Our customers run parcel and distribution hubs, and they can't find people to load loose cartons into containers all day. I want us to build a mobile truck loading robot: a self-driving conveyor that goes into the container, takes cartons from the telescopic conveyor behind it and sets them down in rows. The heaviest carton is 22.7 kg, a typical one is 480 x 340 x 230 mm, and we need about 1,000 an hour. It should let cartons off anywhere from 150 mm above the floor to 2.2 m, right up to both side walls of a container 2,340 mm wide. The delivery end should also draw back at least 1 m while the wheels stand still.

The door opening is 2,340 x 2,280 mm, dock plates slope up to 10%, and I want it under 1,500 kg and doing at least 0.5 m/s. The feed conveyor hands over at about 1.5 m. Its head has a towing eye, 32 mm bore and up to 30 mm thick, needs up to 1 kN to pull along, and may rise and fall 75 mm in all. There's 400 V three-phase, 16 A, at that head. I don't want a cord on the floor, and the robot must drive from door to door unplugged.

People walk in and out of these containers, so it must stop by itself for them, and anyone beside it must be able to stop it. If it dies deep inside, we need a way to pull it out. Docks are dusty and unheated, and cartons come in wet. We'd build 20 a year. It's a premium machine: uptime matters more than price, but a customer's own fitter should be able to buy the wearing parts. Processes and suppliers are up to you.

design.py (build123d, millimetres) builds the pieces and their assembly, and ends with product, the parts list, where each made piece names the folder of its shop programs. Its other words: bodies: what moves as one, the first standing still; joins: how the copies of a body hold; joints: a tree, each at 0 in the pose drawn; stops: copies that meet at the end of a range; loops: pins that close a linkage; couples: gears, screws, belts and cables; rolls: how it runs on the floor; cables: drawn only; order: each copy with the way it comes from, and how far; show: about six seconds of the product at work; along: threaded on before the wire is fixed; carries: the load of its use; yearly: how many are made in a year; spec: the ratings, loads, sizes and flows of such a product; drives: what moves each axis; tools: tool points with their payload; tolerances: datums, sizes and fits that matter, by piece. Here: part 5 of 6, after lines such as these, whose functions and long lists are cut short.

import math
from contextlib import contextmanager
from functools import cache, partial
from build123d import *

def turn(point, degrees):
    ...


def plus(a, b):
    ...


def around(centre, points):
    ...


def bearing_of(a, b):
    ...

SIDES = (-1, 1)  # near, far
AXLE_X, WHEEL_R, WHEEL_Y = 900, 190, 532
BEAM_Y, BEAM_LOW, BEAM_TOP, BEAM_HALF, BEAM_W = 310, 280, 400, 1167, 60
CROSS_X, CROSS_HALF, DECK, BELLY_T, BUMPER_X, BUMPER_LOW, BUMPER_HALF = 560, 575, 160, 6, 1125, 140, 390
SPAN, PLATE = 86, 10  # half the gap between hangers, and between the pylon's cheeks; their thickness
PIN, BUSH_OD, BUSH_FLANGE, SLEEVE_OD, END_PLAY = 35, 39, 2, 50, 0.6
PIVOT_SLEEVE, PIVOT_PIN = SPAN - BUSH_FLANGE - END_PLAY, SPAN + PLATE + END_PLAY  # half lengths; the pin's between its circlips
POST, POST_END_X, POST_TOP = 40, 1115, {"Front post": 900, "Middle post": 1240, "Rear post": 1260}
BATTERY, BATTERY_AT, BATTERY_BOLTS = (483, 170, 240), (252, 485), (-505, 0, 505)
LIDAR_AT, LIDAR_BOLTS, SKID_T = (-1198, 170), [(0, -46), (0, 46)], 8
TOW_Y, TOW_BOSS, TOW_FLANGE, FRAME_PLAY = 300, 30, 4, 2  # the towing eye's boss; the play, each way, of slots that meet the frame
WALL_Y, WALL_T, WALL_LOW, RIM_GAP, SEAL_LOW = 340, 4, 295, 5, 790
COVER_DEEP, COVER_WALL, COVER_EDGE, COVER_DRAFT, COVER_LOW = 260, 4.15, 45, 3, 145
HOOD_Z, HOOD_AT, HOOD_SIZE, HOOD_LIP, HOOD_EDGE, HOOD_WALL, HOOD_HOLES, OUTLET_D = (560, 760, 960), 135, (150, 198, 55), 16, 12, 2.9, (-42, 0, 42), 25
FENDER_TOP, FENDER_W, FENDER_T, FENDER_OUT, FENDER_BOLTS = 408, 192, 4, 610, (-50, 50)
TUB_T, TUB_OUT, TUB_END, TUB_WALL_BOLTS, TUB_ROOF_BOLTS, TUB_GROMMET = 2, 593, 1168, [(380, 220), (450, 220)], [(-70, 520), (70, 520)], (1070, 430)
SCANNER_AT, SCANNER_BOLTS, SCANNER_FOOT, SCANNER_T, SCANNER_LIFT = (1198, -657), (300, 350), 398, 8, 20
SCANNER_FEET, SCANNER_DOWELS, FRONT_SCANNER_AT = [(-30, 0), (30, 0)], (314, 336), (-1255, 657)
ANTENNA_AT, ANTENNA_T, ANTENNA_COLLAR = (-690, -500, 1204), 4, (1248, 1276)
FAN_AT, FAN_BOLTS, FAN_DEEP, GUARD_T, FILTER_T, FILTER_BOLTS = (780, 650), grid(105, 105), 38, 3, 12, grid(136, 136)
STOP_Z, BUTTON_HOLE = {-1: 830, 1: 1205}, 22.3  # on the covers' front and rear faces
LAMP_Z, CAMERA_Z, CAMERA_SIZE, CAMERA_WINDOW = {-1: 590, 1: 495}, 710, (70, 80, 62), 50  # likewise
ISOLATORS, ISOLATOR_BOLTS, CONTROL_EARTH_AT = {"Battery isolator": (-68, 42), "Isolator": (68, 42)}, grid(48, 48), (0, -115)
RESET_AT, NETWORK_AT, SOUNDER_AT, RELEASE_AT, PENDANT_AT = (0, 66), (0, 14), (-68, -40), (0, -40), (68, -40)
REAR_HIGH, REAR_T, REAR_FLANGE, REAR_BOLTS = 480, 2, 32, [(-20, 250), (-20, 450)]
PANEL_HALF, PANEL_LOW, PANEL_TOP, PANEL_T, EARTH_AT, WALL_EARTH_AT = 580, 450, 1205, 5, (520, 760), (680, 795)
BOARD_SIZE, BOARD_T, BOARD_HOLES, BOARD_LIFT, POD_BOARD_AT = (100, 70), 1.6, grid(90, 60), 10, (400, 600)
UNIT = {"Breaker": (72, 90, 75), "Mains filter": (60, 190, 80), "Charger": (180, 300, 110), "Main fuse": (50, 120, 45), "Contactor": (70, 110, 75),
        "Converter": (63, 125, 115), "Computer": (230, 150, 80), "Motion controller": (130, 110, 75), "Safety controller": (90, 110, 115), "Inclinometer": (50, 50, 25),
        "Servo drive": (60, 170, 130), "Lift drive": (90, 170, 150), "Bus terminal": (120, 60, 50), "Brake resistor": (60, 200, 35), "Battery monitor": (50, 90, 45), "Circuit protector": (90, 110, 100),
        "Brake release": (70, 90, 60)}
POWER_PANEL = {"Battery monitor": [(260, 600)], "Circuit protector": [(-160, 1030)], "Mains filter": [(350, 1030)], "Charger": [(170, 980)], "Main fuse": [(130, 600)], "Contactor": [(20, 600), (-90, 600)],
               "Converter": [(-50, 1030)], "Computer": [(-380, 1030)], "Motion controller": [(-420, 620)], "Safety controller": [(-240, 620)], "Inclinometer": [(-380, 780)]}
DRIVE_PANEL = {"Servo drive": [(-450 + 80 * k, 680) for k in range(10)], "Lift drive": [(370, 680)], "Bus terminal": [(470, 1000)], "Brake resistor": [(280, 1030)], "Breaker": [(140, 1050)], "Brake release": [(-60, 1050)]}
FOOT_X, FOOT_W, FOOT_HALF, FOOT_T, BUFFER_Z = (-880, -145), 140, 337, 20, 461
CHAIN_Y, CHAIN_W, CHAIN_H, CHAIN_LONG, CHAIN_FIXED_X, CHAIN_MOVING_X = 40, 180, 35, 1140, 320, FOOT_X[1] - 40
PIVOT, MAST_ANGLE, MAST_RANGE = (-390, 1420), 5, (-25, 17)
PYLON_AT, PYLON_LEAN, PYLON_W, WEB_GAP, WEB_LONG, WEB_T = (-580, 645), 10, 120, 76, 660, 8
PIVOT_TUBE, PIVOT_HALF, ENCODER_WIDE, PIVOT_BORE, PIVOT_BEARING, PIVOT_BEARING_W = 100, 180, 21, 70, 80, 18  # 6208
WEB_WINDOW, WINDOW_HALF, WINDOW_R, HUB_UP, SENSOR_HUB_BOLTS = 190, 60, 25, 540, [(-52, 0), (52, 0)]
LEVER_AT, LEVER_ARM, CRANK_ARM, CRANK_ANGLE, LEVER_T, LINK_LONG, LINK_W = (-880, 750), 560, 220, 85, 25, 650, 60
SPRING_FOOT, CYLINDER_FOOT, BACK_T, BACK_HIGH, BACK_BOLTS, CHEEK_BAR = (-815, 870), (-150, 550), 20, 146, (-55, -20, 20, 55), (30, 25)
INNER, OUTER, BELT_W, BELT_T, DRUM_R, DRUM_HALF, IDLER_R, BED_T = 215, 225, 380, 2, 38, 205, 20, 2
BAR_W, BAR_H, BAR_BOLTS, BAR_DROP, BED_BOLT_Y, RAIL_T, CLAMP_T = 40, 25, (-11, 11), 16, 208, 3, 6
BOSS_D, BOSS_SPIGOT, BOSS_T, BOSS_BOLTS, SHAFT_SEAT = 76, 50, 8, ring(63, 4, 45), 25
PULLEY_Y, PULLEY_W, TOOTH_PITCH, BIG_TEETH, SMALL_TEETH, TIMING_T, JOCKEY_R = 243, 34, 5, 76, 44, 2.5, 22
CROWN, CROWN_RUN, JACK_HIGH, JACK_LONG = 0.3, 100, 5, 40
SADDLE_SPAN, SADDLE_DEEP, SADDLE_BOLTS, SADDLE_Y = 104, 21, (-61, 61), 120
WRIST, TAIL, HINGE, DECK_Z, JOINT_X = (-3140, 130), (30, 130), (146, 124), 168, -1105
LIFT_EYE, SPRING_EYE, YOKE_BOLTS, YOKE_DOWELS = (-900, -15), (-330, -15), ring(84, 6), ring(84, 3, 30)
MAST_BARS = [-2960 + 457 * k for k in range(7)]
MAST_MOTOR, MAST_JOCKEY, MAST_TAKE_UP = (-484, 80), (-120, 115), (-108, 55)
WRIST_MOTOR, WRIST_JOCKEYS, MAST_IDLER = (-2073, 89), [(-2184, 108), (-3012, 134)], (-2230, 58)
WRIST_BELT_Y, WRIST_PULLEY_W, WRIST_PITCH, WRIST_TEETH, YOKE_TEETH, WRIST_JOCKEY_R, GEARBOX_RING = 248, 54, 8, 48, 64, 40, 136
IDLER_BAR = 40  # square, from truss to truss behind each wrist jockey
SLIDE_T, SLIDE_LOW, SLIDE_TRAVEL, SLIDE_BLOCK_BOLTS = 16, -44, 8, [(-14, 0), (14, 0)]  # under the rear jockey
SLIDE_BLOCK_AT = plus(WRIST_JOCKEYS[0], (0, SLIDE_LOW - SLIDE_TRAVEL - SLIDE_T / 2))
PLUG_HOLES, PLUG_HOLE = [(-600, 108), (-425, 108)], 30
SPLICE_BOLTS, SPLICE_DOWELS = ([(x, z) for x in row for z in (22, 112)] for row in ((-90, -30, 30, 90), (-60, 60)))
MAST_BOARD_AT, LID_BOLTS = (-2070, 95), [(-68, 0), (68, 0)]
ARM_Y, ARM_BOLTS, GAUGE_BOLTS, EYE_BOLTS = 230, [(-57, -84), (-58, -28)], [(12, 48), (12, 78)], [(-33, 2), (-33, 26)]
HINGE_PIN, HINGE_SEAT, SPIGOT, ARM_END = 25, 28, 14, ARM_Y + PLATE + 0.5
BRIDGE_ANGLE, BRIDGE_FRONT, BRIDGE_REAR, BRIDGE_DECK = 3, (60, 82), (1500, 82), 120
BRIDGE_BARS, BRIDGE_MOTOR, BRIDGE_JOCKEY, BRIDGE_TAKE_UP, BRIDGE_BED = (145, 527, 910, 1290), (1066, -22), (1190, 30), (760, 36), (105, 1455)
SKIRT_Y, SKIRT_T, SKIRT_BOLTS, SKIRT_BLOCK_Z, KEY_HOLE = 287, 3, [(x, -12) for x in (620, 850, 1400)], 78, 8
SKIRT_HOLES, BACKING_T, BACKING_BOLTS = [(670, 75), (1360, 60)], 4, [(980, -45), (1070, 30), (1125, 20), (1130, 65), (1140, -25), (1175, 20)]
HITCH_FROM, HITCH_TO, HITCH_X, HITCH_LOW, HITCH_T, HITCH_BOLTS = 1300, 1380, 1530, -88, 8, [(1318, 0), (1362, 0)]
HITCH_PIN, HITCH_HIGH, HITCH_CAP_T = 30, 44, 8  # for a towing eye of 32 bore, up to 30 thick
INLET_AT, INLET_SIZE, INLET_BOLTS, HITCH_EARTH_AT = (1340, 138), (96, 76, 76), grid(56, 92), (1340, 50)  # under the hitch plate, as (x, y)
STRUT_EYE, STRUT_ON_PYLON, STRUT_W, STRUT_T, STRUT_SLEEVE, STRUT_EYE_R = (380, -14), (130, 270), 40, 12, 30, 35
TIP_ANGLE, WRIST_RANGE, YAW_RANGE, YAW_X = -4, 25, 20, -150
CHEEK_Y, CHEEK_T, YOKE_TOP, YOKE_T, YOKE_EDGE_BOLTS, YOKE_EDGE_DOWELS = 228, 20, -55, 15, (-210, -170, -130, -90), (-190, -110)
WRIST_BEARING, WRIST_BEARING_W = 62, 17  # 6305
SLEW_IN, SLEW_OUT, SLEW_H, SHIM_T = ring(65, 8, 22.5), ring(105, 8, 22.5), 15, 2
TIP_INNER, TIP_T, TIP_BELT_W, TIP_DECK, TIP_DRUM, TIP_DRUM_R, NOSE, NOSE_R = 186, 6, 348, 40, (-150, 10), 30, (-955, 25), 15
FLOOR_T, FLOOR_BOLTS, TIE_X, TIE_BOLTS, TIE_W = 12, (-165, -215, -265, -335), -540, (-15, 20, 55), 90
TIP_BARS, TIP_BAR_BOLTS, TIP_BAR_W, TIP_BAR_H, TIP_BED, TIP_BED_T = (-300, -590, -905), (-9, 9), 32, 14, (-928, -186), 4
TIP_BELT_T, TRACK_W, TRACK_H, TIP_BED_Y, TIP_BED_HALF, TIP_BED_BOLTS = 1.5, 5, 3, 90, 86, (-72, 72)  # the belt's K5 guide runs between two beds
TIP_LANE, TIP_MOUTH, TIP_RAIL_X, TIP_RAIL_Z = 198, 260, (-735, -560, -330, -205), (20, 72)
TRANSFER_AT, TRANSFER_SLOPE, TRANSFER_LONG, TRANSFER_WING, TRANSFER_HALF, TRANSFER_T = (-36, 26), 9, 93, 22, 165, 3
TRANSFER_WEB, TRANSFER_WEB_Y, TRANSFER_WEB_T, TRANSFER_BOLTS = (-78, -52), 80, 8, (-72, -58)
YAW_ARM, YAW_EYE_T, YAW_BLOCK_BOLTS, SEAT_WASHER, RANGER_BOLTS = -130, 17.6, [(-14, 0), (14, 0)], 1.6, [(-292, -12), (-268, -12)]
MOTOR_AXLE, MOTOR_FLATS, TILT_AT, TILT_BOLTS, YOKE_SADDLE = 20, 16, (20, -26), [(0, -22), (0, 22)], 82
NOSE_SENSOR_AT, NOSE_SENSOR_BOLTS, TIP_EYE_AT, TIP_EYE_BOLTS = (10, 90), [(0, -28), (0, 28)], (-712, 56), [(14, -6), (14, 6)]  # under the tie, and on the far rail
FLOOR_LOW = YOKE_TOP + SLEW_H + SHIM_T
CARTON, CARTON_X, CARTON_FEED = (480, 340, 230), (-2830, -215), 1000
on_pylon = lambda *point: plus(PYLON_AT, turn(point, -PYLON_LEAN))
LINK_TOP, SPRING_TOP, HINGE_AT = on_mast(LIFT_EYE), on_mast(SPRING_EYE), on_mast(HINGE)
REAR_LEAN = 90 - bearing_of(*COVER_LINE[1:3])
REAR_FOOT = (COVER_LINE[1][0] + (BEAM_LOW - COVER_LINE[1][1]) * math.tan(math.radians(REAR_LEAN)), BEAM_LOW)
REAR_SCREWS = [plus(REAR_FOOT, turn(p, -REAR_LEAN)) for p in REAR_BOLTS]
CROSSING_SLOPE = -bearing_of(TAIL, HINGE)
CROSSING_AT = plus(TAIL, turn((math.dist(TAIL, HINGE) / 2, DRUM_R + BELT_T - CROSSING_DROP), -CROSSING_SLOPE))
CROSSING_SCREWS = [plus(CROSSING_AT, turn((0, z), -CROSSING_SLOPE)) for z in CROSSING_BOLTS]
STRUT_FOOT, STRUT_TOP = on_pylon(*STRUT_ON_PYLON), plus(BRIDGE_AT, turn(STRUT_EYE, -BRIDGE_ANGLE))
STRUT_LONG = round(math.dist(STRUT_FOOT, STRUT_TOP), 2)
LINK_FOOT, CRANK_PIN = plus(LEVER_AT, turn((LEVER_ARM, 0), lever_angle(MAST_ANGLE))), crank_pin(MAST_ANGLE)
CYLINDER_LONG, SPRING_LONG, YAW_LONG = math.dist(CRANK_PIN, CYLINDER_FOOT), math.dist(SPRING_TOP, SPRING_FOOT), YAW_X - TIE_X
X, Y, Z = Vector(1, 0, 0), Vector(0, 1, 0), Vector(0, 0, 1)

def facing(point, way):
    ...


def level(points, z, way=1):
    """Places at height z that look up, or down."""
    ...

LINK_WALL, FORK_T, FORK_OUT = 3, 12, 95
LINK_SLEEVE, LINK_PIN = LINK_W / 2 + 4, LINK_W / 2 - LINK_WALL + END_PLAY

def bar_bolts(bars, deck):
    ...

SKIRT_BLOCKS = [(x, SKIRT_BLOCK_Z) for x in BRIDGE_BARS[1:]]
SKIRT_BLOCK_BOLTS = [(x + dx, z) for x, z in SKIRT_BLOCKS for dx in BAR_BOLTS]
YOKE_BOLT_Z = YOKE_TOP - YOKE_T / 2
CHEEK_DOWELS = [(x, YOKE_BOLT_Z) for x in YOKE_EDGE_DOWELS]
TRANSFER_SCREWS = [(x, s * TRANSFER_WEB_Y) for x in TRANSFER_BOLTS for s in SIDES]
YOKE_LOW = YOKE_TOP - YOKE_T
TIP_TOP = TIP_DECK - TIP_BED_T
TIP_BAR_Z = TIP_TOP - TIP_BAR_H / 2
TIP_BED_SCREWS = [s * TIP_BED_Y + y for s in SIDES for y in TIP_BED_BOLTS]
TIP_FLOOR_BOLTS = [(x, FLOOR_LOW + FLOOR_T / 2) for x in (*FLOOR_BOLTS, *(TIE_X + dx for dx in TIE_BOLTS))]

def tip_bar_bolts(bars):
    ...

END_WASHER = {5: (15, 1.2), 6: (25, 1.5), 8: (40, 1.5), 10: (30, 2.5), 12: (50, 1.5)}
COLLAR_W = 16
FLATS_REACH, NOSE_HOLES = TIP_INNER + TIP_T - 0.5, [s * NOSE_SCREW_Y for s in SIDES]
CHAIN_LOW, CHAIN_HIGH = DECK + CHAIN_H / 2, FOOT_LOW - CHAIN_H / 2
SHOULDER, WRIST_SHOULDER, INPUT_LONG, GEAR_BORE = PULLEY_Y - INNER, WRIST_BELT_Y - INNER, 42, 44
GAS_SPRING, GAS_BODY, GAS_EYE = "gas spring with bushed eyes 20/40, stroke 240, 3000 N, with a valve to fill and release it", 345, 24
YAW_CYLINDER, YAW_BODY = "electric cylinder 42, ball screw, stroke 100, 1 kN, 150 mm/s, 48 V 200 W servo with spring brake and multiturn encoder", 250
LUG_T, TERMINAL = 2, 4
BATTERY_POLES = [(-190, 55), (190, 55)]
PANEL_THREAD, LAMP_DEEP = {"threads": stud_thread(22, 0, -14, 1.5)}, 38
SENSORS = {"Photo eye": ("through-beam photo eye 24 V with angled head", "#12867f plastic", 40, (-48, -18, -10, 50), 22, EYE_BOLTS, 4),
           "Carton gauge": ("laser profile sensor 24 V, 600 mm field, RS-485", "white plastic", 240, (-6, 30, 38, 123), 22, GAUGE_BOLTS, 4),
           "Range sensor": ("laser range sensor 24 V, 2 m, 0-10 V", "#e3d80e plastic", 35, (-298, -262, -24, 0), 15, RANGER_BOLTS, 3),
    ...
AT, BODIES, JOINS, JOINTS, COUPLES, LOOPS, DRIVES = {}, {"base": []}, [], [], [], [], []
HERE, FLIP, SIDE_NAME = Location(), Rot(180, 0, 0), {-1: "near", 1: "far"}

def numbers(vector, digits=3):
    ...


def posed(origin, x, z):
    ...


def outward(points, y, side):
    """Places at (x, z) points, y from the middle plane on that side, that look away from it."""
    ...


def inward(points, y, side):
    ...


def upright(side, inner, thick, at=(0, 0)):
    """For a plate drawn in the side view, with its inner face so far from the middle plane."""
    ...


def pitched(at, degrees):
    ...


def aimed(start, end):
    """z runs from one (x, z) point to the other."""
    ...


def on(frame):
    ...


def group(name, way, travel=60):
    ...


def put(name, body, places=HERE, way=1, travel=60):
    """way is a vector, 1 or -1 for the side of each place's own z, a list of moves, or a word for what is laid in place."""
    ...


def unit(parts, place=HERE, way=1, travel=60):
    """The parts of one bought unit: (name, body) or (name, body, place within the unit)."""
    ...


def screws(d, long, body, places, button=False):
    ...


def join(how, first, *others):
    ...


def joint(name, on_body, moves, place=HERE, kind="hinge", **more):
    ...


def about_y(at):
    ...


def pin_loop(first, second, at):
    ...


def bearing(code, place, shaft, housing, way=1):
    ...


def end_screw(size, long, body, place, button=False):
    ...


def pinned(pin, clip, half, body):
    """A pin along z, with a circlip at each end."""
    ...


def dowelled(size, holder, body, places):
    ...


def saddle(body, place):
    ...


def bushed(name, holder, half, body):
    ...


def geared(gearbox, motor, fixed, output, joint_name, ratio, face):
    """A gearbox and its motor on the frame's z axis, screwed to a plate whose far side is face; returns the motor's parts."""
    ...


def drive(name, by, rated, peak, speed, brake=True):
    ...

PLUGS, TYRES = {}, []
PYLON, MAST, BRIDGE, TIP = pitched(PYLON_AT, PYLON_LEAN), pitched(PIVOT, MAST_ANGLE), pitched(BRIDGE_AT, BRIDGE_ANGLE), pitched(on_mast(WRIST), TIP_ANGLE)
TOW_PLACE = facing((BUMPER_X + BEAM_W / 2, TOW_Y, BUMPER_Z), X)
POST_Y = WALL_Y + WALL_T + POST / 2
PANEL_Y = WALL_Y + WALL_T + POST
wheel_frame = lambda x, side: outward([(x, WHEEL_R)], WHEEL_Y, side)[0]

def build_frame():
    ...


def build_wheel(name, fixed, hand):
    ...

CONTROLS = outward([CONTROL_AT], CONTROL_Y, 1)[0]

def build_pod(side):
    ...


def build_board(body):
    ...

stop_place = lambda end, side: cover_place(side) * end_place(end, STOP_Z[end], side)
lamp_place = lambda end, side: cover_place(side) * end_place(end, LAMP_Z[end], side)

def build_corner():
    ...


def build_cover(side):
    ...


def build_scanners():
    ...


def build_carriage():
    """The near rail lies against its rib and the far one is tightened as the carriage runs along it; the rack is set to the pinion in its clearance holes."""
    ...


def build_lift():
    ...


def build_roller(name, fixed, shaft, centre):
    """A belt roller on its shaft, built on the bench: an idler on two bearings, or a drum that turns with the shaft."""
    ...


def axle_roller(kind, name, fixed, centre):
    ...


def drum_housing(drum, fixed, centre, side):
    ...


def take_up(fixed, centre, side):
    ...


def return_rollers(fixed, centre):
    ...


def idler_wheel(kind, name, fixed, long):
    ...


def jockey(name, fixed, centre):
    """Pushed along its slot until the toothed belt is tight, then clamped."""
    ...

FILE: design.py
def wrist_jockeys():
    """The rear one is drawn down by its screw until each strand of the belt has 2.3 kN, then clamped, and after it the far end of its bar; the front one is fixed."""
    rear, front = outward(WRIST_JOCKEYS, OUTER, -1)
    inside, wheels = Pos(0, 0, -PLATE - SLIDE_T), {}
    with on(rear):
        put("Jockey slide", "mast", inside, -Y, 100)
        wheels["rear wrist jockey"] = idler_wheel("Wrist jockey", "rear wrist jockey", "mast", 120)
    with on(outward([SLIDE_BLOCK_AT], OUTER, -1)[0]):
        put("Slide block", "mast", inside, -Y, 40)
        screws(6, 25, "mast", level(SLIDE_BLOCK_BOLTS, 0), True)
        screws(8, 40, "mast", inside * facing((0, -SLIDE_T / 2, SLIDE_T / 2), -Y))
    with on(front):
        wheels["front wrist jockey"] = idler_wheel("Wrist jockey", "front wrist jockey", "mast", 100)
    return wheels


def belt_couple(belt_name, follows, follower, driver_name, driver):
    on_its_back = {"crossed": True} if follows.endswith(("snub", "jockey")) else {}
    COUPLES.append({"follows": follows, "drive": driver_name, "between": [follower, driver], "belt": belt_name, **on_its_back})


def timing_belt(name, body, y=PULLEY_Y + PULLEY_W / 2):
    return put(f"{name} timing belt", body, outward([(0, 0)], y, -1)[0], "wound")  # endless: slid on together with its pulleys while the jockey is slack

def belt_drive(fixed, drum, drum_at, motor_at, idler, motor, clocked=0):
    """The pulleys and the toothed belt from a gearmotor to its drum."""
    shaft = f"{fixed} pulley"
    with on(outward([drum_at], 0, -1)[0]):
        put("Drum key", drum, HERE, X, 15)
    pulleys = []
    for name, body, at, angle in (("Drive pulley", shaft, motor_at, clocked), ("Drum pulley", drum, drum_at, 0)):
        pulleys.append(put(name, body, outward([at], PULLEY_Y, -1)[0] * Rot(0, 0, angle)))
        end_screw(6, 16, body, outward([at], PULLEY_Y + PULLEY_W, -1)[0], True)
    joint(shaft, fixed, shaft, outward([motor_at], INNER, -1)[0])
    band = timing_belt(fixed.title(), fixed)
    belt_couple(band, shaft, pulleys[0], drum, pulleys[1])
    belt_couple(band, f"{fixed} jockey", idler, drum, pulleys[1])
    drive(drum, motor, 16, 48, 1230)


def bars_and_bed(bed_name, body, bars, deck):
    put("Cross bar", body, outward([(x, deck - BED_T) for x in bars], 0, -1))
    put(bed_name, body, Pos(0, 0, deck - BED_T))
    screws(5, 10, body, level([(x, s * BED_BOLT_Y) for x in bars for s in SIDES], deck), True)


def mast_side(side):
    """Root plate and truss are lined up along their top edges and screwed to the splice plate; then the dowel holes are reamed through."""
    put(f"{SIDE_NAME[side].title()} root plate", "mast", upright(side, INNER, PLATE))
    put(f"{SIDE_NAME[side].title()} truss", "mast", upright(side, INNER, PLATE), -X)
    splice = put("Splice plate", "mast", upright(side, INNER - PLATE, PLATE, (JOINT_X, 0)), -side * Y)
    screws(10, 20, "mast", outward(around((JOINT_X, 0), SPLICE_BOLTS), OUTER, side), True)
    dowelled(10, splice, "mast", outward(around((JOINT_X, 0), SPLICE_DOWELS), INNER - PLATE, side))


def mast_fixings(side):
    put("Mast rail", "mast", upright(side, OUTER, RAIL_T), side * Y)
    put("Rail clamp", "mast", outward([(x, DECK_Z - BAR_DROP) for x in MAST_BARS], OUTER + RAIL_T, side))
    screws(6, 35, "mast", outward(bar_bolts(MAST_BARS, DECK_Z), OUTER + RAIL_T + CLAMP_T, side), True)
    screws(6, 25, "mast", outward(CROSSING_SCREWS, OUTER, side), True)
    screws(8, 25, "mast", outward([MAST_IDLER], OUTER, side))
    take_up("mast", MAST_TAKE_UP, side)
    drum_housing("mast drum", "mast", TAIL, side)


def collar(body, at, half, side, way, travel=260):
    """Returns the place of its set screw, which points to the front."""
    place = outward([at], half + 0.2, side)[0] * Rot(0, 0, 90 - 90 * side)
    put("Shaft collar", body, place, way, travel)
    return place * facing(((PIN - 0.05) / 2 + 10, 0, COLLAR_W / 2), X)


def cross_shaft(body, at, half):
    """Pushed in from the far side through an eye that is so wide, and through a collar on each side of it."""
    grubs = [collar(body, at, half, side, [side * Y * 25, -Z * 120]) for side in SIDES]
    put("Cross shaft", body, outward([at], 0, -1), Y, 2 * OUTER + 10)
    end_screw(10, 25, body, outward([at], OUTER, -1)[0], True)
    put("Set screw", body, grubs, [-X * 60, -Z * 150])


def build_link():
    with group("lift link", -Z, 120), on(aimed(LINK_FOOT, LINK_TOP)):
        link = put("Lift link", "link")
        join("weld", link, *put("Link fork", "link", [upright(s, LINK_W / 2 - LINK_WALL - FORK_T, FORK_T) for s in SIDES], -Z))
        with on(about_y((0, LINK_LONG))):
            sleeve_ = put("Link sleeve", "link", HERE, 1, 80)
            bushed("Bush 35", sleeve_, LINK_SLEEVE, "link")
        join("weld", link, sleeve_)


def build_mast():
    with on(MAST):
        mast_side(1)
        with on(inward([MAST_BOARD_AT], INNER, 1)[0] * Rot(0, 0, 180)):
            build_board("mast")
            put("Board lid", "mast")
            screws(4, 10, "mast", level(LID_BOLTS, 3))
        bars_and_bed("Mast bed", "mast", MAST_BARS, DECK_Z)
        for x in MAST_BARS[1:2] + MAST_BARS[3:-1]:
            saddle("mast", Pos(x, SADDLE_Y, DECK_Z - BED_T - BAR_H) * FLIP)
        for name, at in zip(("Rear idler bar", "Front idler bar"), WRIST_JOCKEYS):
            put(name, "mast", outward([at], 0, -1))
            end_screw(10, 30, "mast", outward([at], OUTER, 1)[0], True)
        saddle("mast", Pos(WRIST_JOCKEYS[1][0], SADDLE_Y, WRIST_JOCKEYS[1][1] - IDLER_BAR / 2) * FLIP)
        put("Transfer bar", "mast", pitched(CROSSING_AT, CROSSING_SLOPE) * Rot(90, 0, 0))
        drum = build_roller("mast drum", "mast", "Drum shaft", TAIL)
        head = build_roller("head roller", "mast", "Wrist shaft", WRIST)
        idlers = {"mast idler": axle_roller("Return roller", "mast idler", "mast", MAST_IDLER)[1], **return_rollers("mast", MAST_TAKE_UP)}
        mast_fixings(1)
        with group("near mast side", -Y, 350):
            mast_side(-1)
            with on(outward([MAST_MOTOR], INNER, -1)[0]):
                belt_motor = geared("Small gearbox", "Small motor", "mast", "mast pulley", "mast pulley", 25, PLATE)
            put("Gearbox ring", "mast", outward([WRIST_MOTOR], OUTER, -1))
            with on(outward([WRIST_MOTOR], INNER, -1)[0] * Rot(0, 0, -90)):
                wrist_motor = geared("Wrist gearbox", "Large motor", "mast", "wrist pulley", "wrist pulley", 100, 2 * PLATE)
            idler = jockey("mast jockey", "mast", MAST_JOCKEY)
            join("press", "Near root plate-1", *put("Hole plug", "mast", outward(PLUG_HOLES, OUTER, -1), 1, 12))
        mast_fixings(-1)
        jockeys = wrist_jockeys()
        band = put("Mast belt", "mast", outward([(0, 0)], 0, -1)[0], "threaded")
        for name, roller in {"head roller": head, **idlers}.items():
            belt_couple(band, name, roller, "mast drum", drum)
        belt_drive("mast", "mast drum", TAIL, MAST_MOTOR, idler, belt_motor)
    build_link()
    cross_shaft("mast", LINK_TOP, LINK_SLEEVE + BUSH_FLANGE)
    unit([("Gas spring body", "spring body"), ("Gas spring rod", "spring rod", Pos(0, 0, SPRING_LONG))], aimed(SPRING_TOP, SPRING_FOOT), -Z, 120)
    cross_shaft("mast", SPRING_TOP, GAS_EYE / 2)
    with on(TIP):
        yoke_pulley = build_wrist()
        build_tip()
    with on(MAST):
        place = outward([WRIST_MOTOR], WRIST_BELT_Y, -1)[0] * Rot(0, 0, -90)
        wrist_pulley = put("Wrist pulley", "wrist pulley", place)
        end_screw(8, 16, "wrist pulley", place * Pos(0, 0, WRIST_PULLEY_W))
        joint("wrist pulley", "mast", "wrist pulley", place * Pos(0, 0, -WRIST_SHOULDER))
        band = timing_belt("Wrist", "mast", WRIST_BELT_Y + WRIST_PULLEY_W / 2)
    for name, wheel in {"wrist pulley": wrist_pulley, **jockeys}.items():
        belt_couple(band, name, wheel, "tip pitch", yoke_pulley)
    drive("tip pitch", wrist_motor, 340, 450, 135)


def build_wrist():
    """The cheeks are screwed to the yoke plate so that the yoke swings freely; then their dowel holes are reamed through."""
    cheeks = {}
    for side in SIDES:
        put("Support washer", "mast", outward([(0, 0)], OUTER, side), 1, 30)
        with group(f"{SIDE_NAME[side]} yoke cheek", side * Y, 40):
            cheeks[side] = put(f"{SIDE_NAME[side].title()} yoke cheek", "yoke", upright(side, CHEEK_Y, CHEEK_T))
            join("press", cheeks[side], bearing("6305", outward([(0, 0)], CHEEK_Y, side)[0], "mast", "yoke", -1)[1])
        end_screw(10, 25, "mast", outward([(0, 0)], CHEEK_Y + WRIST_BEARING_W, side)[0])
    put("Yoke plate", "yoke", Pos(YAW_X, 0, YOKE_LOW), -1)
    saddle("yoke", Pos(YAW_X + YOKE_SADDLE, 0, YOKE_LOW) * FLIP)
    for side in SIDES:
        screws(8, 35, "yoke", outward([(x, YOKE_BOLT_Z) for x in YOKE_EDGE_BOLTS], CHEEK_Y + CHEEK_T, side))
        dowelled(8, cheeks[side], "yoke", outward(CHEEK_DOWELS, CHEEK_Y - 14, side))
    dowelled(8, cheeks[-1], "yoke", outward(YOKE_DOWELS, WRIST_BELT_Y - 14, -1))
    wheel = put("Yoke pulley", "yoke", outward([(0, 0)], WRIST_BELT_Y, -1)[0])
    screws(6, 70, "yoke", outward(YOKE_BOLTS, WRIST_BELT_Y + WRIST_PULLEY_W, -1))
    offset_ = MAST_ANGLE - TIP_ANGLE
    joint("tip pitch", "mast", "yoke", about_y((0, 0)), range=[offset_ - WRIST_RANGE, offset_ + WRIST_RANGE])
    return wheel


def build_tip():
    with on(Pos(YAW_X, 0, YOKE_TOP)):
        unit([("Yaw outer ring", "yoke"), ("Yaw inner ring", "tip")])
        screws(5, 20, "yoke", level(SLEW_OUT, SLEW_H - 5.4))
        put("Bearing shim", "tip", Pos(0, 0, SLEW_H))
        put("Tip floor", "tip", Pos(0, 0, SLEW_H + SHIM_T))
        screws(5, 25, "tip", level(SLEW_IN, SLEW_H + SHIM_T + FLOOR_T), True)
        joint("tip yaw", "yoke", "tip", Pos(0, 0, SLEW_H / 2), range=[-YAW_RANGE, YAW_RANGE])
    out = TIP_INNER + TIP_T
    with group("tip conveyor", Z, 100):
        put("Tip side", "tip", upright(1, TIP_INNER, TIP_T))
        with on(Pos(TIE_X, 0, FLOOR_LOW)):
            put("Tip tie", "tip", HERE, -Y)
            put("Cylinder block", "tip", Pos(0, YAW_ARM, YOKE_LOW - FLOOR_LOW), -1)
            screws(6, 25, "tip", level(around((0, YAW_ARM), YAW_BLOCK_BOLTS), FLOOR_T))
            put("Tip inclinometer", "tip", Pos(*TILT_AT, 0) * FLIP)
            screws(4, 25, "tip", level(around(TILT_AT, TILT_BOLTS), -SENSORS["Tip inclinometer"][4], -1))
            put("Nose sensor", "tip", Pos(*NOSE_SENSOR_AT, 0) * FLIP)
            screws(4, 30, "tip", level(around(NOSE_SENSOR_AT, NOSE_SENSOR_BOLTS), -SENSORS["Nose sensor"][4], -1))
        put("Tip bar", "tip", outward([(x, TIP_BAR_Z) for x in TIP_BARS], 0, -1))
        motor = axle_roller("Drum motor", "tip drum", "tip", TIP_DRUM)
        nose = axle_roller("Nose roller", "nose roller", "tip", NOSE)[1]
        front = TIP_BARS[-1] - TIP_BAR_W / 2  # two screws through the nose roller's axle bear on it, to tighten and square the belt
        put("Jack screw", "tip", [facing((front - JACK_LONG, y, NOSE[1]), -X) for y in NOSE_HOLES], 1, JACK_LONG + 3)
        put("Tip bed", "tip", level([(0, s * TIP_BED_Y) for s in SIDES], TIP_TOP))
        put("Sunk screw", "tip", level([(x, y) for x in TIP_BARS for y in TIP_BED_SCREWS], TIP_DECK), 1, 15)
        band = put("Tip belt", "tip", outward([(0, 0)], 0, -1)[0], "wound")  # endless: slid on from the open side while the nose roller is drawn back
        belt_couple(band, "nose roller", nose, "tip drum", motor[1])
        put("Tip side", "tip", upright(-1, TIP_INNER, TIP_T))
        for side in SIDES:
            screws(6, 20, "tip", outward(TIP_FLOOR_BOLTS[len(FLOOR_BOLTS):], out, side), True)
            end_screw(8, 16, "tip", outward([TIP_DRUM], out, side)[0], True)
            end_screw(5, 8, "tip", outward([NOSE], out, side)[0], True)
            screws(5, 16, "tip", outward(tip_bar_bolts(TIP_BARS[2:]), out, side), True)
            for name, x in zip(("Mouth block", "Lane block"), TIP_BARS):
                put(name, "tip", outward([(x, TIP_BAR_Z)], out, side))
            put("Tip rail" if side < 0 else "Far tip rail", "tip", HERE, side * Y)
            for x, y, long in zip(TIP_BARS, (TIP_MOUTH, TIP_LANE), (90, 30)):
                put("Tip clamp", "tip", outward([(x, TIP_BAR_Z)], y + RAIL_T, side))
                screws(5, long, "tip", outward(tip_bar_bolts([x]), y + 2 * RAIL_T, side))
            mount_sensor("Range sensor", "tip", out, side)
        with on(pitched(TIP_EYE_AT, 0)):
            put("Tip eye", "tip", upright(1, TIP_LANE + RAIL_T, SENSORS["Tip eye"][4]), Y)
            screws(3, 16, "tip", outward(TIP_EYE_BOLTS, TIP_LANE + RAIL_T + SENSORS["Tip eye"][4], 1))
    for side in SIDES:
        screws(6, 20, "tip", outward(TIP_FLOOR_BOLTS[:len(FLOOR_BOLTS)], out, side), True)
    with group("transfer plate", Z, 120):
        webs = put("Transfer web", "yoke", [upright(s, TRANSFER_WEB_Y - TRANSFER_WEB_T / 2, TRANSFER_WEB_T) for s in SIDES], -Z)
        join("weld", put("Transfer plate", "yoke", pitched(TRANSFER_AT, TRANSFER_SLOPE)), *webs)
    screws(5, 25, "yoke", level(TRANSFER_SCREWS, YOKE_LOW, -1))
    drive("tip drum", motor, 4, 10, 1800, False)
    eyes, eye_top = {"tip": (TIE_X, YAW_ARM), "yoke": (YAW_X, YAW_ARM)}, YOKE_LOW - SEAT_WASHER
    for body, at in eyes.items():
        put("Washer M8", body, level([at], YOKE_LOW, -1))
    axis_z = eye_top - 0.2 - YAW_EYE_T / 2
    with on(posed((TIE_X, YAW_ARM, axis_z), Y, X)):
        cylinder = unit([("Yaw cylinder", "yaw cylinder"), ("Yaw rod", "yaw rod", Pos(0, 0, YAW_LONG))], HERE, -Y)
        joint("yaw foot", "tip", "yaw cylinder", about_y((0, 0)))
        joint("yaw stroke", "yaw cylinder", "yaw rod", Pos(0, 0, YAW_BODY), "slide", range=[-48, 48])
        pin_loop("yaw rod", "yoke", (0, YAW_LONG))
    for body, at in eyes.items():
        put("Washer M10", body, level([at], eye_top - 18, -1))
        put("Rod screw", body, level([at], eye_top, -1))
    drive("tip yaw", cylinder, 120, 200, 60)


def mount_sensor(name, body, y, side, under=0):
    *_, thick, holes, size = SENSORS[name]
    put(name, body, upright(side, y + under, thick), side * Y)
    screws(size, 5 * math.ceil((under + thick + 1.5 * size) / 5), body, outward(holes, y + under + thick, side))


def hang_mast():
    put("Pivot shaft", "mast", outward([PIVOT], 0, -1), 1, 480)
    put("Pivot spacer", "mast", outward([PIVOT], PIVOT_HALF, -1))
    with on(MAST):
        for side in SIDES:
            put("Pivot boss", "mast", outward([(0, 0)], OUTER, side))
            screws(6, 16, "mast", outward(BOSS_BOLTS, OUTER + BOSS_T, side), True)
            end_screw(12, 25, "mast", outward([(0, 0)], OUTER + BOSS_T, side)[0])
    joint("mast pitch", "carriage", "mast", about_y(PIVOT), range=[a - MAST_ANGLE for a in MAST_RANGE])
    with on(about_y(LINK_FOOT)):
        pinned("Link pin", "Circlip 20", LINK_PIN, "link")
        joint("link foot", "lever", "link")
    pin_loop("link", "mast", LINK_TOP)
    grubs = [collar("carriage", SPRING_FOOT, GAS_EYE / 2, s, [Z * 120, s * Y * 400]) for s in SIDES]
    with on(about_y(SPRING_FOOT)):
        pinned("Pivot pin", "Circlip 35", PIVOT_PIN, "carriage")
    for side, grub in zip(SIDES, grubs):
        put("Set screw", "carriage", grub, [-X * 15, Z * 150, side * Y * 400])
    joint("spring top", "mast", "spring body", about_y(SPRING_TOP))
    strokes = [round(math.dist(plus(PIVOT, turn(SPRING_EYE, -a)), SPRING_FOOT) - SPRING_LONG, 1) for a in MAST_RANGE]
    joint("spring stroke", "spring body", "spring rod", aimed(SPRING_TOP, SPRING_FOOT) * Pos(0, 0, GAS_BODY), "slide", range=strokes)
    pin_loop("spring rod", "carriage", SPRING_FOOT)


def bridge_side_plate(side):
    """The skirt's blocks and spacers are screwed on from inside, and stay on the plate."""
    put(f"{SIDE_NAME[side].title()} bridge side", "bridge", upright(side, INNER, PLATE))
    put("Skirt block", "bridge", outward(SKIRT_BLOCKS, OUTER, side))
    screws(6, 20, "bridge", inward(SKIRT_BLOCK_BOLTS, INNER, side), True)
    put("Skirt spacer", "bridge", outward(SKIRT_BOLTS, OUTER, side))
    screws(8, 25, "bridge", inward(SKIRT_BOLTS, INNER, side), True)


def bridge_fixings(side):
    put(f"{SIDE_NAME[side].title()} bridge rail", "bridge", upright(side, OUTER, RAIL_T), side * Y, 80)
    screws(6, 30, "bridge", outward(bar_bolts(BRIDGE_BARS, BRIDGE_DECK), OUTER + RAIL_T, side), True)
    put("Hinge pin", "bridge", outward([BRIDGE_FRONT], OUTER, side), 1, 20)
    screws(10, 45, "bridge", outward([BRIDGE_FRONT], ARM_END, side), True)
    screws(10, 20, "bridge", outward(HITCH_BOLTS, OUTER, side))


def build_skirt(side):
    out = SKIRT_Y + SKIRT_T
    with group(f"{SIDE_NAME[side]} skirt", side * Y):
        put("Skirt", "bridge", upright(side, SKIRT_Y, SKIRT_T), side * Y)
        if side < 0:
            put("Skirt backing", "bridge", upright(side, SKIRT_Y - BACKING_T, BACKING_T), Y, 20)
            screws(4, 8, "bridge", outward(BACKING_BOLTS, out, side), True)
    put("Short skirt clamp", "bridge", outward(SKIRT_BLOCKS[::2], out, side))
    put("Tall skirt clamp", "bridge", outward(SKIRT_BLOCKS[1:2], out, side))
    screws(6, 20, "bridge", outward(SKIRT_BLOCK_BOLTS, out + CLAMP_T, side), True)
    screws(8, 16, "bridge", outward(SKIRT_BOLTS, out, side), True)


def build_strut():
    with group("strut", -Z, 120), on(pitched(STRUT_FOOT, -bearing_of(STRUT_FOOT, STRUT_TOP)) * Rot(90, 0, 0)):
        strut = put("Bridge strut", "strut", Pos(0, 0, -STRUT_T / 2))
        for x in (0, STRUT_LONG):
            with on(Pos(x, 0, 0)):
                sleeve_ = put("Strut sleeve", "strut")
                join("weld", strut, sleeve_)
                bushed("Bush 35", sleeve_, STRUT_SLEEVE, "strut")
    cross_shaft("bridge", STRUT_TOP, STRUT_SLEEVE + BUSH_FLANGE)


def build_bridge():
    with on(BRIDGE):
        bridge_side_plate(1)
        bars_and_bed("Bridge bed", "bridge", BRIDGE_BARS, BRIDGE_DECK)
        pin = Pos(HITCH_X, 0, HITCH_LOW + HITCH_T)
        with group("hitch", -Y, 60):
            join("weld", put("Hitch plate", "bridge", posed((0, 0, HITCH_LOW), -Y, X), -Z), put("Hitch pin", "bridge", pin, 1, 20))
            put("Hitch cap", "bridge", pin * Pos(0, 0, HITCH_HIGH), 1, 20)
            screws(12, 25, "bridge", pin * Pos(0, 0, HITCH_HIGH + HITCH_CAP_T))
            put("Mains inlet", "bridge", Pos(*INLET_AT, HITCH_LOW) * FLIP)
            screws(5, 12, "bridge", level(around(INLET_AT, INLET_BOLTS), HITCH_LOW - 4, -1), True)
            put("Earth stud", "bridge", level([HITCH_EARTH_AT], HITCH_LOW, -1), 1, 10)
        drum = build_roller("bridge drum", "bridge", "Drum shaft", BRIDGE_REAR)
        idlers = {"bridge roller": build_roller("bridge roller", "bridge", "Bridge shaft", BRIDGE_FRONT), **return_rollers("bridge", BRIDGE_TAKE_UP)}
        with group("near bridge side", -Y, 300):
            bridge_side_plate(-1)
            with on(outward([BRIDGE_MOTOR], INNER, -1)[0] * Rot(0, 0, 90)):
                motor = geared("Small gearbox", "Small motor", "bridge", "bridge pulley", "bridge pulley", 25, PLATE)
            idler = jockey("bridge jockey", "bridge", BRIDGE_JOCKEY)
        for side in SIDES:
            take_up("bridge", BRIDGE_TAKE_UP, side)
            drum_housing("bridge drum", "bridge", BRIDGE_REAR, side)
        band = put("Bridge belt", "bridge", outward([(0, 0)], 0, -1)[0], "threaded")
        for name, roller in idlers.items():
            belt_couple(band, name, roller, "bridge drum", drum)
        belt_drive("bridge", "bridge drum", BRIDGE_REAR, BRIDGE_MOTOR, idler, motor, 90)
        for side in SIDES:
            bridge_fixings(side)
    build_strut()
    with on(BRIDGE):
        for side in SIDES:
            build_skirt(side)


def hinge_arm(side):
    """Slides onto the bridge's pin and onto two bushes in the root plate."""
    out = ARM_Y + PLATE
    put("Support washer", "bridge", outward([(0, 0)], OUTER, side), 1, 30)
    put("Arm bush", "mast", outward(ARM_BOLTS, OUTER, side), 1, 20)
    with group(f"{SIDE_NAME[side]} hinge arm", side * Y, 30):
        join("press", put("Hinge arm", "mast", upright(side, ARM_Y, PLATE)), put("Hinge bush", "mast", inward([(0, 0)], ARM_Y, side)[0], 1, 20))
    for place in outward(ARM_BOLTS, out, side):
        end_screw(10, 45, "mast", place, True)
    for at in ARM_BOLTS:
        put("End washer M10", "mast", inward([at], INNER, side), [-side * Y * 25, -Z * 200])
        put("Lock nut M10", "mast", inward([at], INNER - END_WASHER[10][1], side), [-side * Y * 25, -Z * 200])
    mount_sensor("Photo eye", "mast", out, side)
    if side < 0:
        put("Hinge guard", "mast", upright(side, out, RAIL_T))
        mount_sensor("Carton gauge", "mast", out, side, RAIL_T)


def hang_bridge():
    with on(MAST * pitched(HINGE, 0)):
        for side in SIDES:
            hinge_arm(side)
    with on(about_y(STRUT_FOOT)):
        pinned("Pivot pin", "Circlip 35", PIVOT_PIN, "carriage")
    joint("bridge hinge", "mast", "bridge", outward([HINGE_AT], ARM_Y + PLATE / 2, 1)[0])
    joint("strut top", "bridge", "strut", about_y(STRUT_TOP))
    pin_loop("strut", "carriage", STRUT_FOOT)


def build():
    build_frame()
    for end, x, body in (("front", -AXLE_X, "base"), ("rear", AXLE_X, "rear axle")):
        for side in SIDES:
            with on(wheel_frame(x, side)):
                build_wheel(f"{end} {SIDE_NAME[side]} wheel", body, 1 if x * side > 0 else -1)
    build_carriage()
    build_lift()
    with group("mast", Z, 250):
        build_mast()
    hang_mast()
    for side in SIDES:
        build_pod(side)
    with group("bridge", Vector(2, 0, 1).normalized(), 400):
        build_bridge()
    hang_bridge()
    build_corner()
    build_scanners()
    for side in SIDES:
        build_cover(side)
    put("Rear cover", "base", pitched(REAR_FOOT, REAR_LEAN) * Rot(0, 0, -90), X)
    for side in SIDES:
        screws(4, 6, "base", inward(REAR_SCREWS, WALL_Y - REAR_T, side), True)
    put("Lidar", "base", Pos(*LIDAR_AT, BUMPER_LOW), -X)
    screws(5, 12, "base", level(around(LIDAR_AT, LIDAR_BOLTS), BUMPER_LOW + 5))
    put("Towing eye", "base", TOW_PLACE * Pos(0, 0, TOW_FLANGE), 1, 35)
    with on(MAST):
        for name, x in zip(("front carton", "rear carton"), CARTON_X):
            put("Carton", name, Pos(x, 0, DECK_Z + BELT_T))
            joint(name, "mast", name, facing((x, 0, DECK_Z + BELT_T), -X), "slide", range=[0, CARTON_FEED], loose=True)  # it lies on the belt, which carries it


build()

# ---------------------------------------------------------------- cables
CABLES, BEND, UP, DOWN = [], 3.1, 1, -1  # bend radius in diameters
ORANGE, RED, JET, GREY, EARTH, VIOLET, YELLOW = (f"{colour} rubber" for colour in ("#d9631e", "#b3261e", "#1e1e20", "#85878c", "#3f8f4a", "#5b4b9e", "#d8c422"))
DUCT_Y, SILL_Z, OVER_Z, FRONT_Y = POST_Y, PANEL_LOW - 20, PANEL_TOP + 55, 565  # behind a panel, under it, over it, in front of its units
CHAIN_GAP, RISE_X = 2.5, FOOT_X[1] + 100
# Diameters in the chain, from its far side: mast belt, wrist, tip drum, yaw, bridge belt, retraction, the lift's four cores and its signals, mains, sensor trunk
CHAIN_CABLES, LIFT_LANES, MAINS_LANE, TRUNK_LANE = (10, 13, 7, 8, 10, 10, 9, 9, 9, 9, 9, 12, 9), range(6, 11), 11, 12
GAP_Y, LANE_Z, OVER_BAR, UNDER_YOKE = INNER - 8, DECK_Z - 40, DECK_Z - 22, YOKE_LOW - 12  # on the side plate, clear of the belt's edge; under the cross bars
BOARD_MOUTH, HUB_PORT, BUTTON_DEEP = BOARD_LIFT + BOARD_T + 3.6, WEB_GAP / 2 + WEB_T + 10, 43
ALL_DRIVES = [("Servo drive", k) for k in range(len(DRIVE_PANEL["Servo drive"]))] + [("Lift drive", 0)]


def placed(frame, corners):
    return [tuple((frame * Pos(*corner)).position) for corner in corners]


def cable(d, finish, *runs):
    """A run is (body, corners): it is tied down and bends round its corners. From one run to the next the cable hangs free. Ties and plugs aren't drawn."""
    points = []
    for body, corners in runs:
        corners = [Vector(corner) for corner in corners]
        ways = [(b - a).normalized() for a, b in zip(corners, corners[1:])]
        row = [(corners[0], ways[0])]
        for corner, before, after in zip(corners[1:], ways, ways[1:]):
            half = math.radians(before.get_angle(after) / 2)
            back, inside = BEND * d * math.tan(half), BEND * d * (1 / math.cos(half) - 1)
            if back > 1:
                row += [(corner - before * back, before), (corner + (after - before).normalized() * inside, (before + after).normalized()), (corner + after * back, after)]
        points += [[body, numbers(at, 1), numbers(way)] for at, way in row + [(corners[-1], ways[-1])]]
    CABLES.append({"d": d, "finish": finish, "through": points})


def wire(d, finish, corners):
    cable(d, finish, ("base", corners))


def plug(name, end, across=0, k=0):
    """On top of a panel's unit, or under it."""
    side, units = (-1, POWER_PANEL) if name in POWER_PANEL else (1, DRIVE_PANEL)
    (x, z), (_, high, deep) = units[name][k], UNIT[name]
    return x + across, side * (PANEL_Y + PANEL_T + deep - 9.5), z + end * (high / 2 + TERMINAL)


def pole(side, x):
    return x, side * (BATTERY_AT[1] + BATTERY_POLES[0][1]), DECK + BATTERY[2] + 8


def at_height(corner, z):
    return *corner[:2], z


def arch(start, end, z):
    return [start, at_height(start, z), at_height(end, z), end]


def to_belly(start, z, x=None, via=SILL_Z):
    """From a plug round the panel's edge into the duct, and down that to height z under the side beam."""
    return arch(start, (start[0] if x is None else x, math.copysign(DUCT_Y, start[1]), z), via)


def in_lane(way, y, x):
    """The way goes on out of the duct into the lane at y, and along that to x."""
    x0, _, z = way[-1]
    return way + [(x0, y, z), (x, y, z)]


def to_far_pod(way, x, lane, out_y):
    """Across the belly at x, up the far duct and out under its panel."""
    return in_lane(way, lane, x) + [(x, DUCT_Y, way[-1][2]), (x, DUCT_Y, SILL_Z), (x, out_y, SILL_Z)]


def to_controls(at, deep, y, up=0):
    """In from y to the back of something on the control panel."""
    (x, back, z), = placed(CONTROLS, [(at[0], at[1] + up, -deep)])
    return [(x, y, z), (x, back, z)]


def wire_mains():
    into, out_of = (to_controls(ISOLATORS["Isolator"], 50, 475, up) for up in (-15, 15))
    (x, y), (long, wide, high), lane, low = INLET_AT, INLET_SIZE, INNER - 12, STRUT_EYE[1] - PIN / 2 - 7
    z, drop = HITCH_LOW - high / 2, (chain_turn(MAINS_LANE), 475, 560)
    (_, in_belly), on_carriage = through_chain(drop, MAINS_LANE, up_pylon(5, 1, 20, 66))
    on_bridge = [(STRUT_EYE[0] - 100, 80, low), (STRUT_EYE[0] + 30, 80, low), (STRUT_EYE[0] + 180, lane, -14), (x - 260, lane, -14), (x - 130, y, z), (x - long / 2 - 20, y, z)]
    cable(12, GREY, ("base", into[::-1] + [at_height(into[0], drop[2])] + in_belly), on_carriage, ("bridge", placed(BRIDGE, on_bridge)))
    cable(4, EARTH, ("bridge", placed(BRIDGE, [(x, y - wide / 2, HITCH_LOW - 30), (*HITCH_EARTH_AT, HITCH_LOW - 30), (*HITCH_EARTH_AT, HITCH_LOW - 14)])))
    wire(12, GREY, out_of[::-1] + arch(out_of[0], plug("Breaker", UP, 20), 1215)[1:])
    wire(12, GREY, in_lane(to_belly(plug("Mains filter", UP), 252, 335, OVER_Z), -280, 410)[:5] + [(410, -280, 252)] + in_lane(to_belly(plug("Breaker", UP, -20), 252, via=OVER_Z), 285, 410)[::-1])
    wire(12, GREY, arch(plug("Mains filter", DOWN), plug("Charger", DOWN, 70), 780))
    (sx, sz), top = EARTH_AT, PANEL_Y + PANEL_T + 14
    core = to_controls(plus(ISOLATORS["Isolator"], (20, -15)), 50, 450)
    wire(4, EARTH, core[::-1] + [at_height(core[0], sz), (sx, 450, sz), (sx, top, sz)])
    for side in SIDES:
        lug, (wx, wz) = side * (top - 7), WALL_EARTH_AT
        wire(4, EARTH, [(sx + 6, lug, sz), (CROSS_X + 65, lug, sz), (CROSS_X + 65, side * POST_Y, sz), (CROSS_X + POST / 2 + 14, side * POST_Y, sz)])
        wire(4, EARTH, [(sx, lug, sz + 6), (sx, lug, wz), (wx, lug, wz), (wx, side * (WALL_Y + WALL_T + 14), wz)])
    lug, stud = WALL_Y + WALL_T + 7, to_controls(CONTROL_EARTH_AT, 14, 540)
    wire(4, EARTH, [(wx + 6, lug, wz), (stud[0][0], lug, wz), at_height(stud[0], wz)] + stud)

def wire_battery():
    inner, outer = (BATTERY_AT[0] + x for x, _ in BATTERY_POLES)
    for side in SIDES:
        wire(14, JET, arch(pole(side, -inner), pole(side, inner), 470))
    near, far = (arch(pole(side, -outer), (-515, side * 425, 180), 460) for side in SIDES)
    wire(14, JET, near + far[::-1])
    wire(14, RED, arch(pole(-1, outer), plug("Battery monitor", DOWN), 470))
    wire(14, RED, arch(plug("Battery monitor", UP), plug("Main fuse", UP), 715))
    wire(14, RED, arch(plug("Main fuse", DOWN, -8), plug("Contactor", DOWN), 485))
    wire(14, RED, arch(plug("Contactor", UP), plug("Contactor", UP, k=1), 710))
    wire(14, RED, in_lane(to_belly(plug("Contactor", DOWN, k=1), 270), -270, 520) + to_belly(plug("Bus terminal", UP, -12), 270, 520, OVER_Z)[::-1])
    into, out_of = (to_controls(ISOLATORS["Battery isolator"], 50, 440, up) for up in (-15, 15))
    wire(14, JET, arch(pole(1, outer), into[0], 470) + into[1:])
    wire(14, JET, out_of[::-1] + arch(out_of[0], plug("Bus terminal", UP, 20), 1110)[1:])
    wire(12, RED, arch(plug("Charger", DOWN, 45), plug("Main fuse", DOWN, 10), 470))
    wire(12, JET, in_lane(to_belly(plug("Charger", UP, 70), 236, via=OVER_Z), -250, 485) + to_belly(plug("Bus terminal", UP, -32), 236, 485, OVER_Z - 20)[::-1])
    wire(4, JET, arch(plug("Battery monitor", UP, 17), plug("Charger", DOWN, 20), 738))
    probe = plug("Battery monitor", DOWN, -17)
    wire(4, JET, [probe, at_height(probe, DECK + BATTERY[2])])
    wire(8, RED, arch(plug("Charger", UP, -70), plug("Converter", UP), 1175))
    wire(8, RED, arch(plug("Bus terminal", UP, -49), plug("Brake resistor", UP), 1175))
    feeds = [(10, RED, plug(name, UP, k=k)) for name, k in ALL_DRIVES[:-1]] + [(9, finish, plug("Lift drive", UP, across)) for finish, across in ((RED, -5), (JET, 5))]
    for n, (d, finish, end) in enumerate(feeds):
        wire(d, finish, arch(plug("Bus terminal", DOWN, 10 * n - 54), end, 930 - 11 * n))


def wire_recovery():
    """The far pair of batteries gives 24 V, through a fuse at its pole."""
    outer = BATTERY_AT[0] + BATTERY_POLES[1][0]
    for finish, end in ((RED, -1), (JET, 1)):
        wire(5, finish, arch(plus(pole(1, end * outer), (0, 8, 0)), (plug("Brake release", UP)[0] + 10 * end, FRONT_Y - 15, 700), 520)[:3]
             + arch((plug("Brake release", UP)[0] + 10 * end, FRONT_Y - 15, 700), plug("Brake release", UP, 10 * end), 1135)[1:])
    for n, k in enumerate((0, 1, 9, 8)):
        wire(4, JET, arch(plug("Brake release", DOWN, (-20, -10, 20, 10)[n]), plug("Servo drive", UP, 10, k), 965 - 12 * (n % 2)))
    key_ = to_controls(RELEASE_AT, BUTTON_DEEP, 420, -10)
    wire(5, JET, arch(plug("Brake release", UP, 24), key_[0], 1190) + key_[1:])
    for (start, deep, up), (end, end_deep) in (((RESET_AT, BUTTON_DEEP, 12), (SOUNDER_AT, LAMP_DEEP)), ((RELEASE_AT, BUTTON_DEEP, 10), (PENDANT_AT, 14))):
        wire(4, YELLOW, to_controls(start, deep, 505, up)[::-1] + to_controls(end, end_deep, 505))


def wire_controls():
    wire(8, RED, arch(plug("Converter", DOWN), plug("Circuit protector", DOWN, 30), 920))
    for k, (name, end, across) in enumerate((("Computer", DOWN, 80), ("Motion controller", UP, 10), ("Safety controller", UP, -30))):
        wire(6, RED, arch(plug("Circuit protector", DOWN, 12 * k - 30), plug(name, end, across), 910 - 20 * k))
    wire(6, VIOLET, arch(plug("Computer", DOWN, -105), plug("Motion controller", UP, -15), 840))
    wire(6, VIOLET, arch(plug("Motion controller", UP, 52), plug("Safety controller", UP, -15), 710))
    wire(5, JET, arch(plug("Motion controller", UP, 38), plug("Inclinometer", DOWN), 715))
    wire(5, JET, arch(plug("Computer", UP, -100), plus(ANTENNA_AT, (0, 0, -18)), 1150))  # plugged, and long enough to stand the cover aside
    way, (x, y) = to_belly(plug("Computer", UP, -30), 245, via=OVER_Z), LIDAR_AT
    wire(7, JET, way + arch((way[-1][0], -65, 245), (x, -65, BUMPER_LOW + 22), BEAM_LOW + 20) + [(x, y - 37, BUMPER_LOW + 22)])
    for d, finish, start, via, end, x, y, z in ((6, VIOLET, plug("Computer", UP, 90), PANEL_TOP + 23, (NETWORK_AT, 10), 392, 425, 226), (5, YELLOW, plug("Safety controller", DOWN, -19), SILL_Z, (RESET_AT, BUTTON_DEEP), 404, 403, 214),
                                                (7, YELLOW, plug("Safety controller", DOWN, -38), SILL_Z, (PENDANT_AT, 14), 418, 440, 190)):
        back = to_controls(*end, y)
        wire(d, finish, to_far_pod(to_belly(start, z, via=via), x, -312, y) + [at_height(back[0], SILL_Z)] + back)
    first = plug("Servo drive", UP, -18)
    wire(6, VIOLET, to_far_pod(to_belly(plug("Motion controller", DOWN, -30), 194), -494, -285, first[1]) + [(-494, first[1], 600)] + arch((-510, first[1], 700), first, 800))
    wire(5, YELLOW, in_lane(to_belly(plug("Safety controller", DOWN, -32), 203), -295, -462) + to_belly(plug("Servo drive", DOWN, -12), 203)[::-1])
    wire(6, RED, in_lane(to_belly(plug("Circuit protector", UP), 184, via=PANEL_TOP + 23), -315, -471) + to_belly(plug("Servo drive", DOWN, -21), 184)[::-1])
    for (first, j), (second, k) in zip(ALL_DRIVES, ALL_DRIVES[1:]):
        for d, finish, end, across, z in ((5, VIOLET, UP, 18, 790), (5, YELLOW, DOWN, 12, 555), (6, RED, DOWN, 21, 568)):
            wire(d, finish, arch(plug(first, end, across, j), plug(second, end, -across, k), z))


def wire_fans():
    x, y, z = POD_BOARD_AT[0] - BOARD_SIZE[0] / 2, -PANEL_Y - PANEL_T - BOARD_MOUTH, POD_BOARD_AT[1]
    to_fan = lambda side, lane, height: [(FAN_AT[0] - 120, lane, height), (FAN_AT[0] - 120, side * DUCT_Y, FAN_AT[1] - 45), (FAN_AT[0] - 60, side * DUCT_Y, FAN_AT[1] - 45)]
    wire(7, JET, arch(plug("Motion controller", UP, 24), (x - 30, y, z + 13), 755) + [(x, y, z + 13)])
    wire(4, JET, [(x, y, z - 16), (x - 18, y, z - 16), (x - 18, y, 510)] + to_fan(-1, y, 510))
    wire(4, JET, [(x, y, z - 9)] + to_far_pod(to_belly((x - 28, y, z - 9), 220), 455, -300, 405) + to_fan(1, 405, SILL_Z))


def to_stop(end, side, across):
    """Into the back of a stop button's contact block."""
    return placed(stop_place(end, side), [(0, across, -COVER_WALL - BUTTON_DEEP - out) for out in (45, 0)])


def to_button(side, y, z):
    """It plugs into the cover's pair of stop buttons and its lamps."""
    way = to_stop(-1, side, -10)
    return [(way[0][0], y, z), at_height((way[0][0], y), z + 100), at_height(way[0], z + 200), *way]


def to_scanner(side, y, z):
    """Down through the tub, and out through the wheel arch."""
    x, lane = -side * TUB_GROMMET[0], side * TUB_GROMMET[1]
    way = [(x + side * 150, y, z), (x + side * 60, lane, z), (x, lane, z), (x, lane, FENDER_TOP - 35)]
    if side < 0:
        (end, out), height = SCANNER_AT, SCANNER_FOOT + SCANNER_LIFT + 9
        return way + [(x, out, FENDER_TOP - 35), (x, out, height), (end - 51, out, height)]
    (end, out), x, height = FRONT_SCANNER_AT, -POST_END_X - 10, BUMPER_LOW + 9
    return way + [(x, lane, FENDER_TOP - 90), (x, lane, height), (x, out, height), (end + 51, out, height)]


def to_camera(side, y, z):
    x, lane = POST / 2 - POST_END_X - 12, side * (WALL_Y + HOOD_AT - 25)
    return [(x + 190, y, z), (x + 90, lane, z + 60), (x, lane, z + 60), (x, lane, CAMERA_Z - CAMERA_SIZE[1] / 2)]


def to_lamp(end, side):
    return placed(lamp_place(end, side), [(0, 0, -LAMP_DEEP - out) for out in (70, 0)])


def wire_stops():
    for side in SIDES:
        front, rear, y = to_stop(-1, side, 10), to_stop(1, side, 0), side * FRONT_Y
        wire(6, YELLOW, front[::-1] + [(-1000, y, 900), (-600, y, STOP_Z[1]), (1000, y, STOP_Z[1])] + rear)
        lamp, button = to_lamp(-1, side), placed(stop_place(-1, side), [(10 * side, 0, -COVER_WALL - BUTTON_DEEP - out) for out in (60, 0)])
        wire(4, JET, lamp[::-1] + button)
    lamp, button = to_lamp(1, 1), placed(stop_place(1, 1), [(0, -12, -COVER_WALL - BUTTON_DEEP - out) for out in (25, 0)])
    wire(4, JET, lamp[::-1] + [at_height(lamp[0], 600), (POST_END_X, 475, 760), (POST_END_X, 475, 1120)] + button)
    start, lamp = plug("Safety controller", UP, 8), to_lamp(1, -1)
    wire(4, JET, arch(start, (start[0], -FRONT_Y + 20, 600), 725)[:3] + [(start[0], -FRONT_Y + 20, lamp[0][2]), (lamp[0][0] - 100, -FRONT_Y + 20, lamp[0][2])] + lamp)
    for k in range(2):
        wire(5, YELLOW, arch(plug("Safety controller", UP, 32 - 12 * k), plug("Contactor", UP, 44 * k - 22, 1 - k), 735 + 12 * k))
    for k, to_end in enumerate((to_button, to_scanner, to_camera)):
        start, low = plug("Safety controller", DOWN, 8 * k - 10), PANEL_LOW - 8
        y = -520 + 10 * k
        wire(6, YELLOW, [start, at_height(start, 510), (start[0], y, 470), (start[0], y, low)] + to_end(-1, y, low))
        x, y, z = -505 - 8 * k, 408, 494 - 10 * k
        wire(6, YELLOW, to_far_pod(to_belly(plug("Safety controller", DOWN, 17 + 8 * k), 252 + 8 * k), x, -300, y) + [(x, y, z)] + to_end(1, y, z))


def wire_wheels():
    for k, end, side, drop, z in ((0, "front", 1, -450, 208), (1, "front", -1, -490, 222), (8, "rear", -1, 432, 200), (9, "rear", 1, 270, 222)):
        way, motor, over = to_belly(plug("Servo drive", DOWN, k=k), z), PLUGS[f"{end} {SIDE_NAME[side]} wheel"], BEAM_LOW + 24
        way = (way if drop == way[-1][0] else in_lane(way, 280, drop)) + arch((drop, side * 190, z), (math.copysign(CROSS_X + 60, motor[0]), side * 190, over), over)[:3]
        last = [(math.copysign(AXLE_X - 60, motor[0]), motor[1], over), at_height(motor, over), motor]
        cable(13, ORANGE, *([("base", way + last)] if end == "front" else [("base", way), ("rear axle", last)]))


def chain_lane(n):
    return sum(CHAIN_CABLES[:n]) + CHAIN_GAP * n + CHAIN_CABLES[n] / 2


def chain_turn(n):
    return CHAIN_FIXED_X + 48 + chain_lane(n)


def through_chain(start, n, onward, rise=RISE_X):
    """From a plug into lane n of the energy chain, and up behind the carriage."""
    y, far = CHAIN_Y + CHAIN_W / 2 - 13 - chain_lane(n), start[1] > 0
    turn_x, way = chain_turn(n if far else 0), to_belly(start, CHAIN_LOW)
    if start[0] != turn_x:
        way = in_lane(way, 172 + chain_lane(n) if far else -185, turn_x)
    way += [(turn_x, y, CHAIN_LOW), (CHAIN_FIXED_X - 20, y, CHAIN_LOW)]
    return ("base", way), ("carriage", [(CHAIN_MOVING_X - 20, y, CHAIN_HIGH), (rise, y, CHAIN_HIGH), (rise, y, onward[0][2]), *onward])


def out_of_pylon(across, y, toward):
    """Up to the gap between the webs' ends and the pivot tube, and out to the front or the rear."""
    x, z = on_pylon(across, WEB_LONG + 40)
    return [(x, y, z), (on_pylon(0, WEB_LONG + 40)[0] + toward * 95, y, z)]


def up_pylon(n, toward, across=0, y_out=None):
    (x, z), y = on_pylon(across, WEB_WINDOW), 46 - 14 * n
    return [(x + 120, y, z), (x, y, z), *out_of_pylon(across, y_out or y, toward)]


def from_hub(y, toward):
    return "carriage", placed(PYLON, [(HUB_PORT, y, HUB_UP + 18)]) + out_of_pylon(HUB_PORT, y, toward)


def mast_lane(n):
    return 80 + 13 * n


def into_mast(n, onward):
    """Up past the belt's far edge into lane n under the bed."""
    x = MAST_TAKE_UP[0] - 107 - 14 * n
    return "mast", placed(MAST, [(x, GAP_Y, -10), (x, GAP_Y, LANE_Z), (x, mast_lane(n), LANE_Z), *onward])
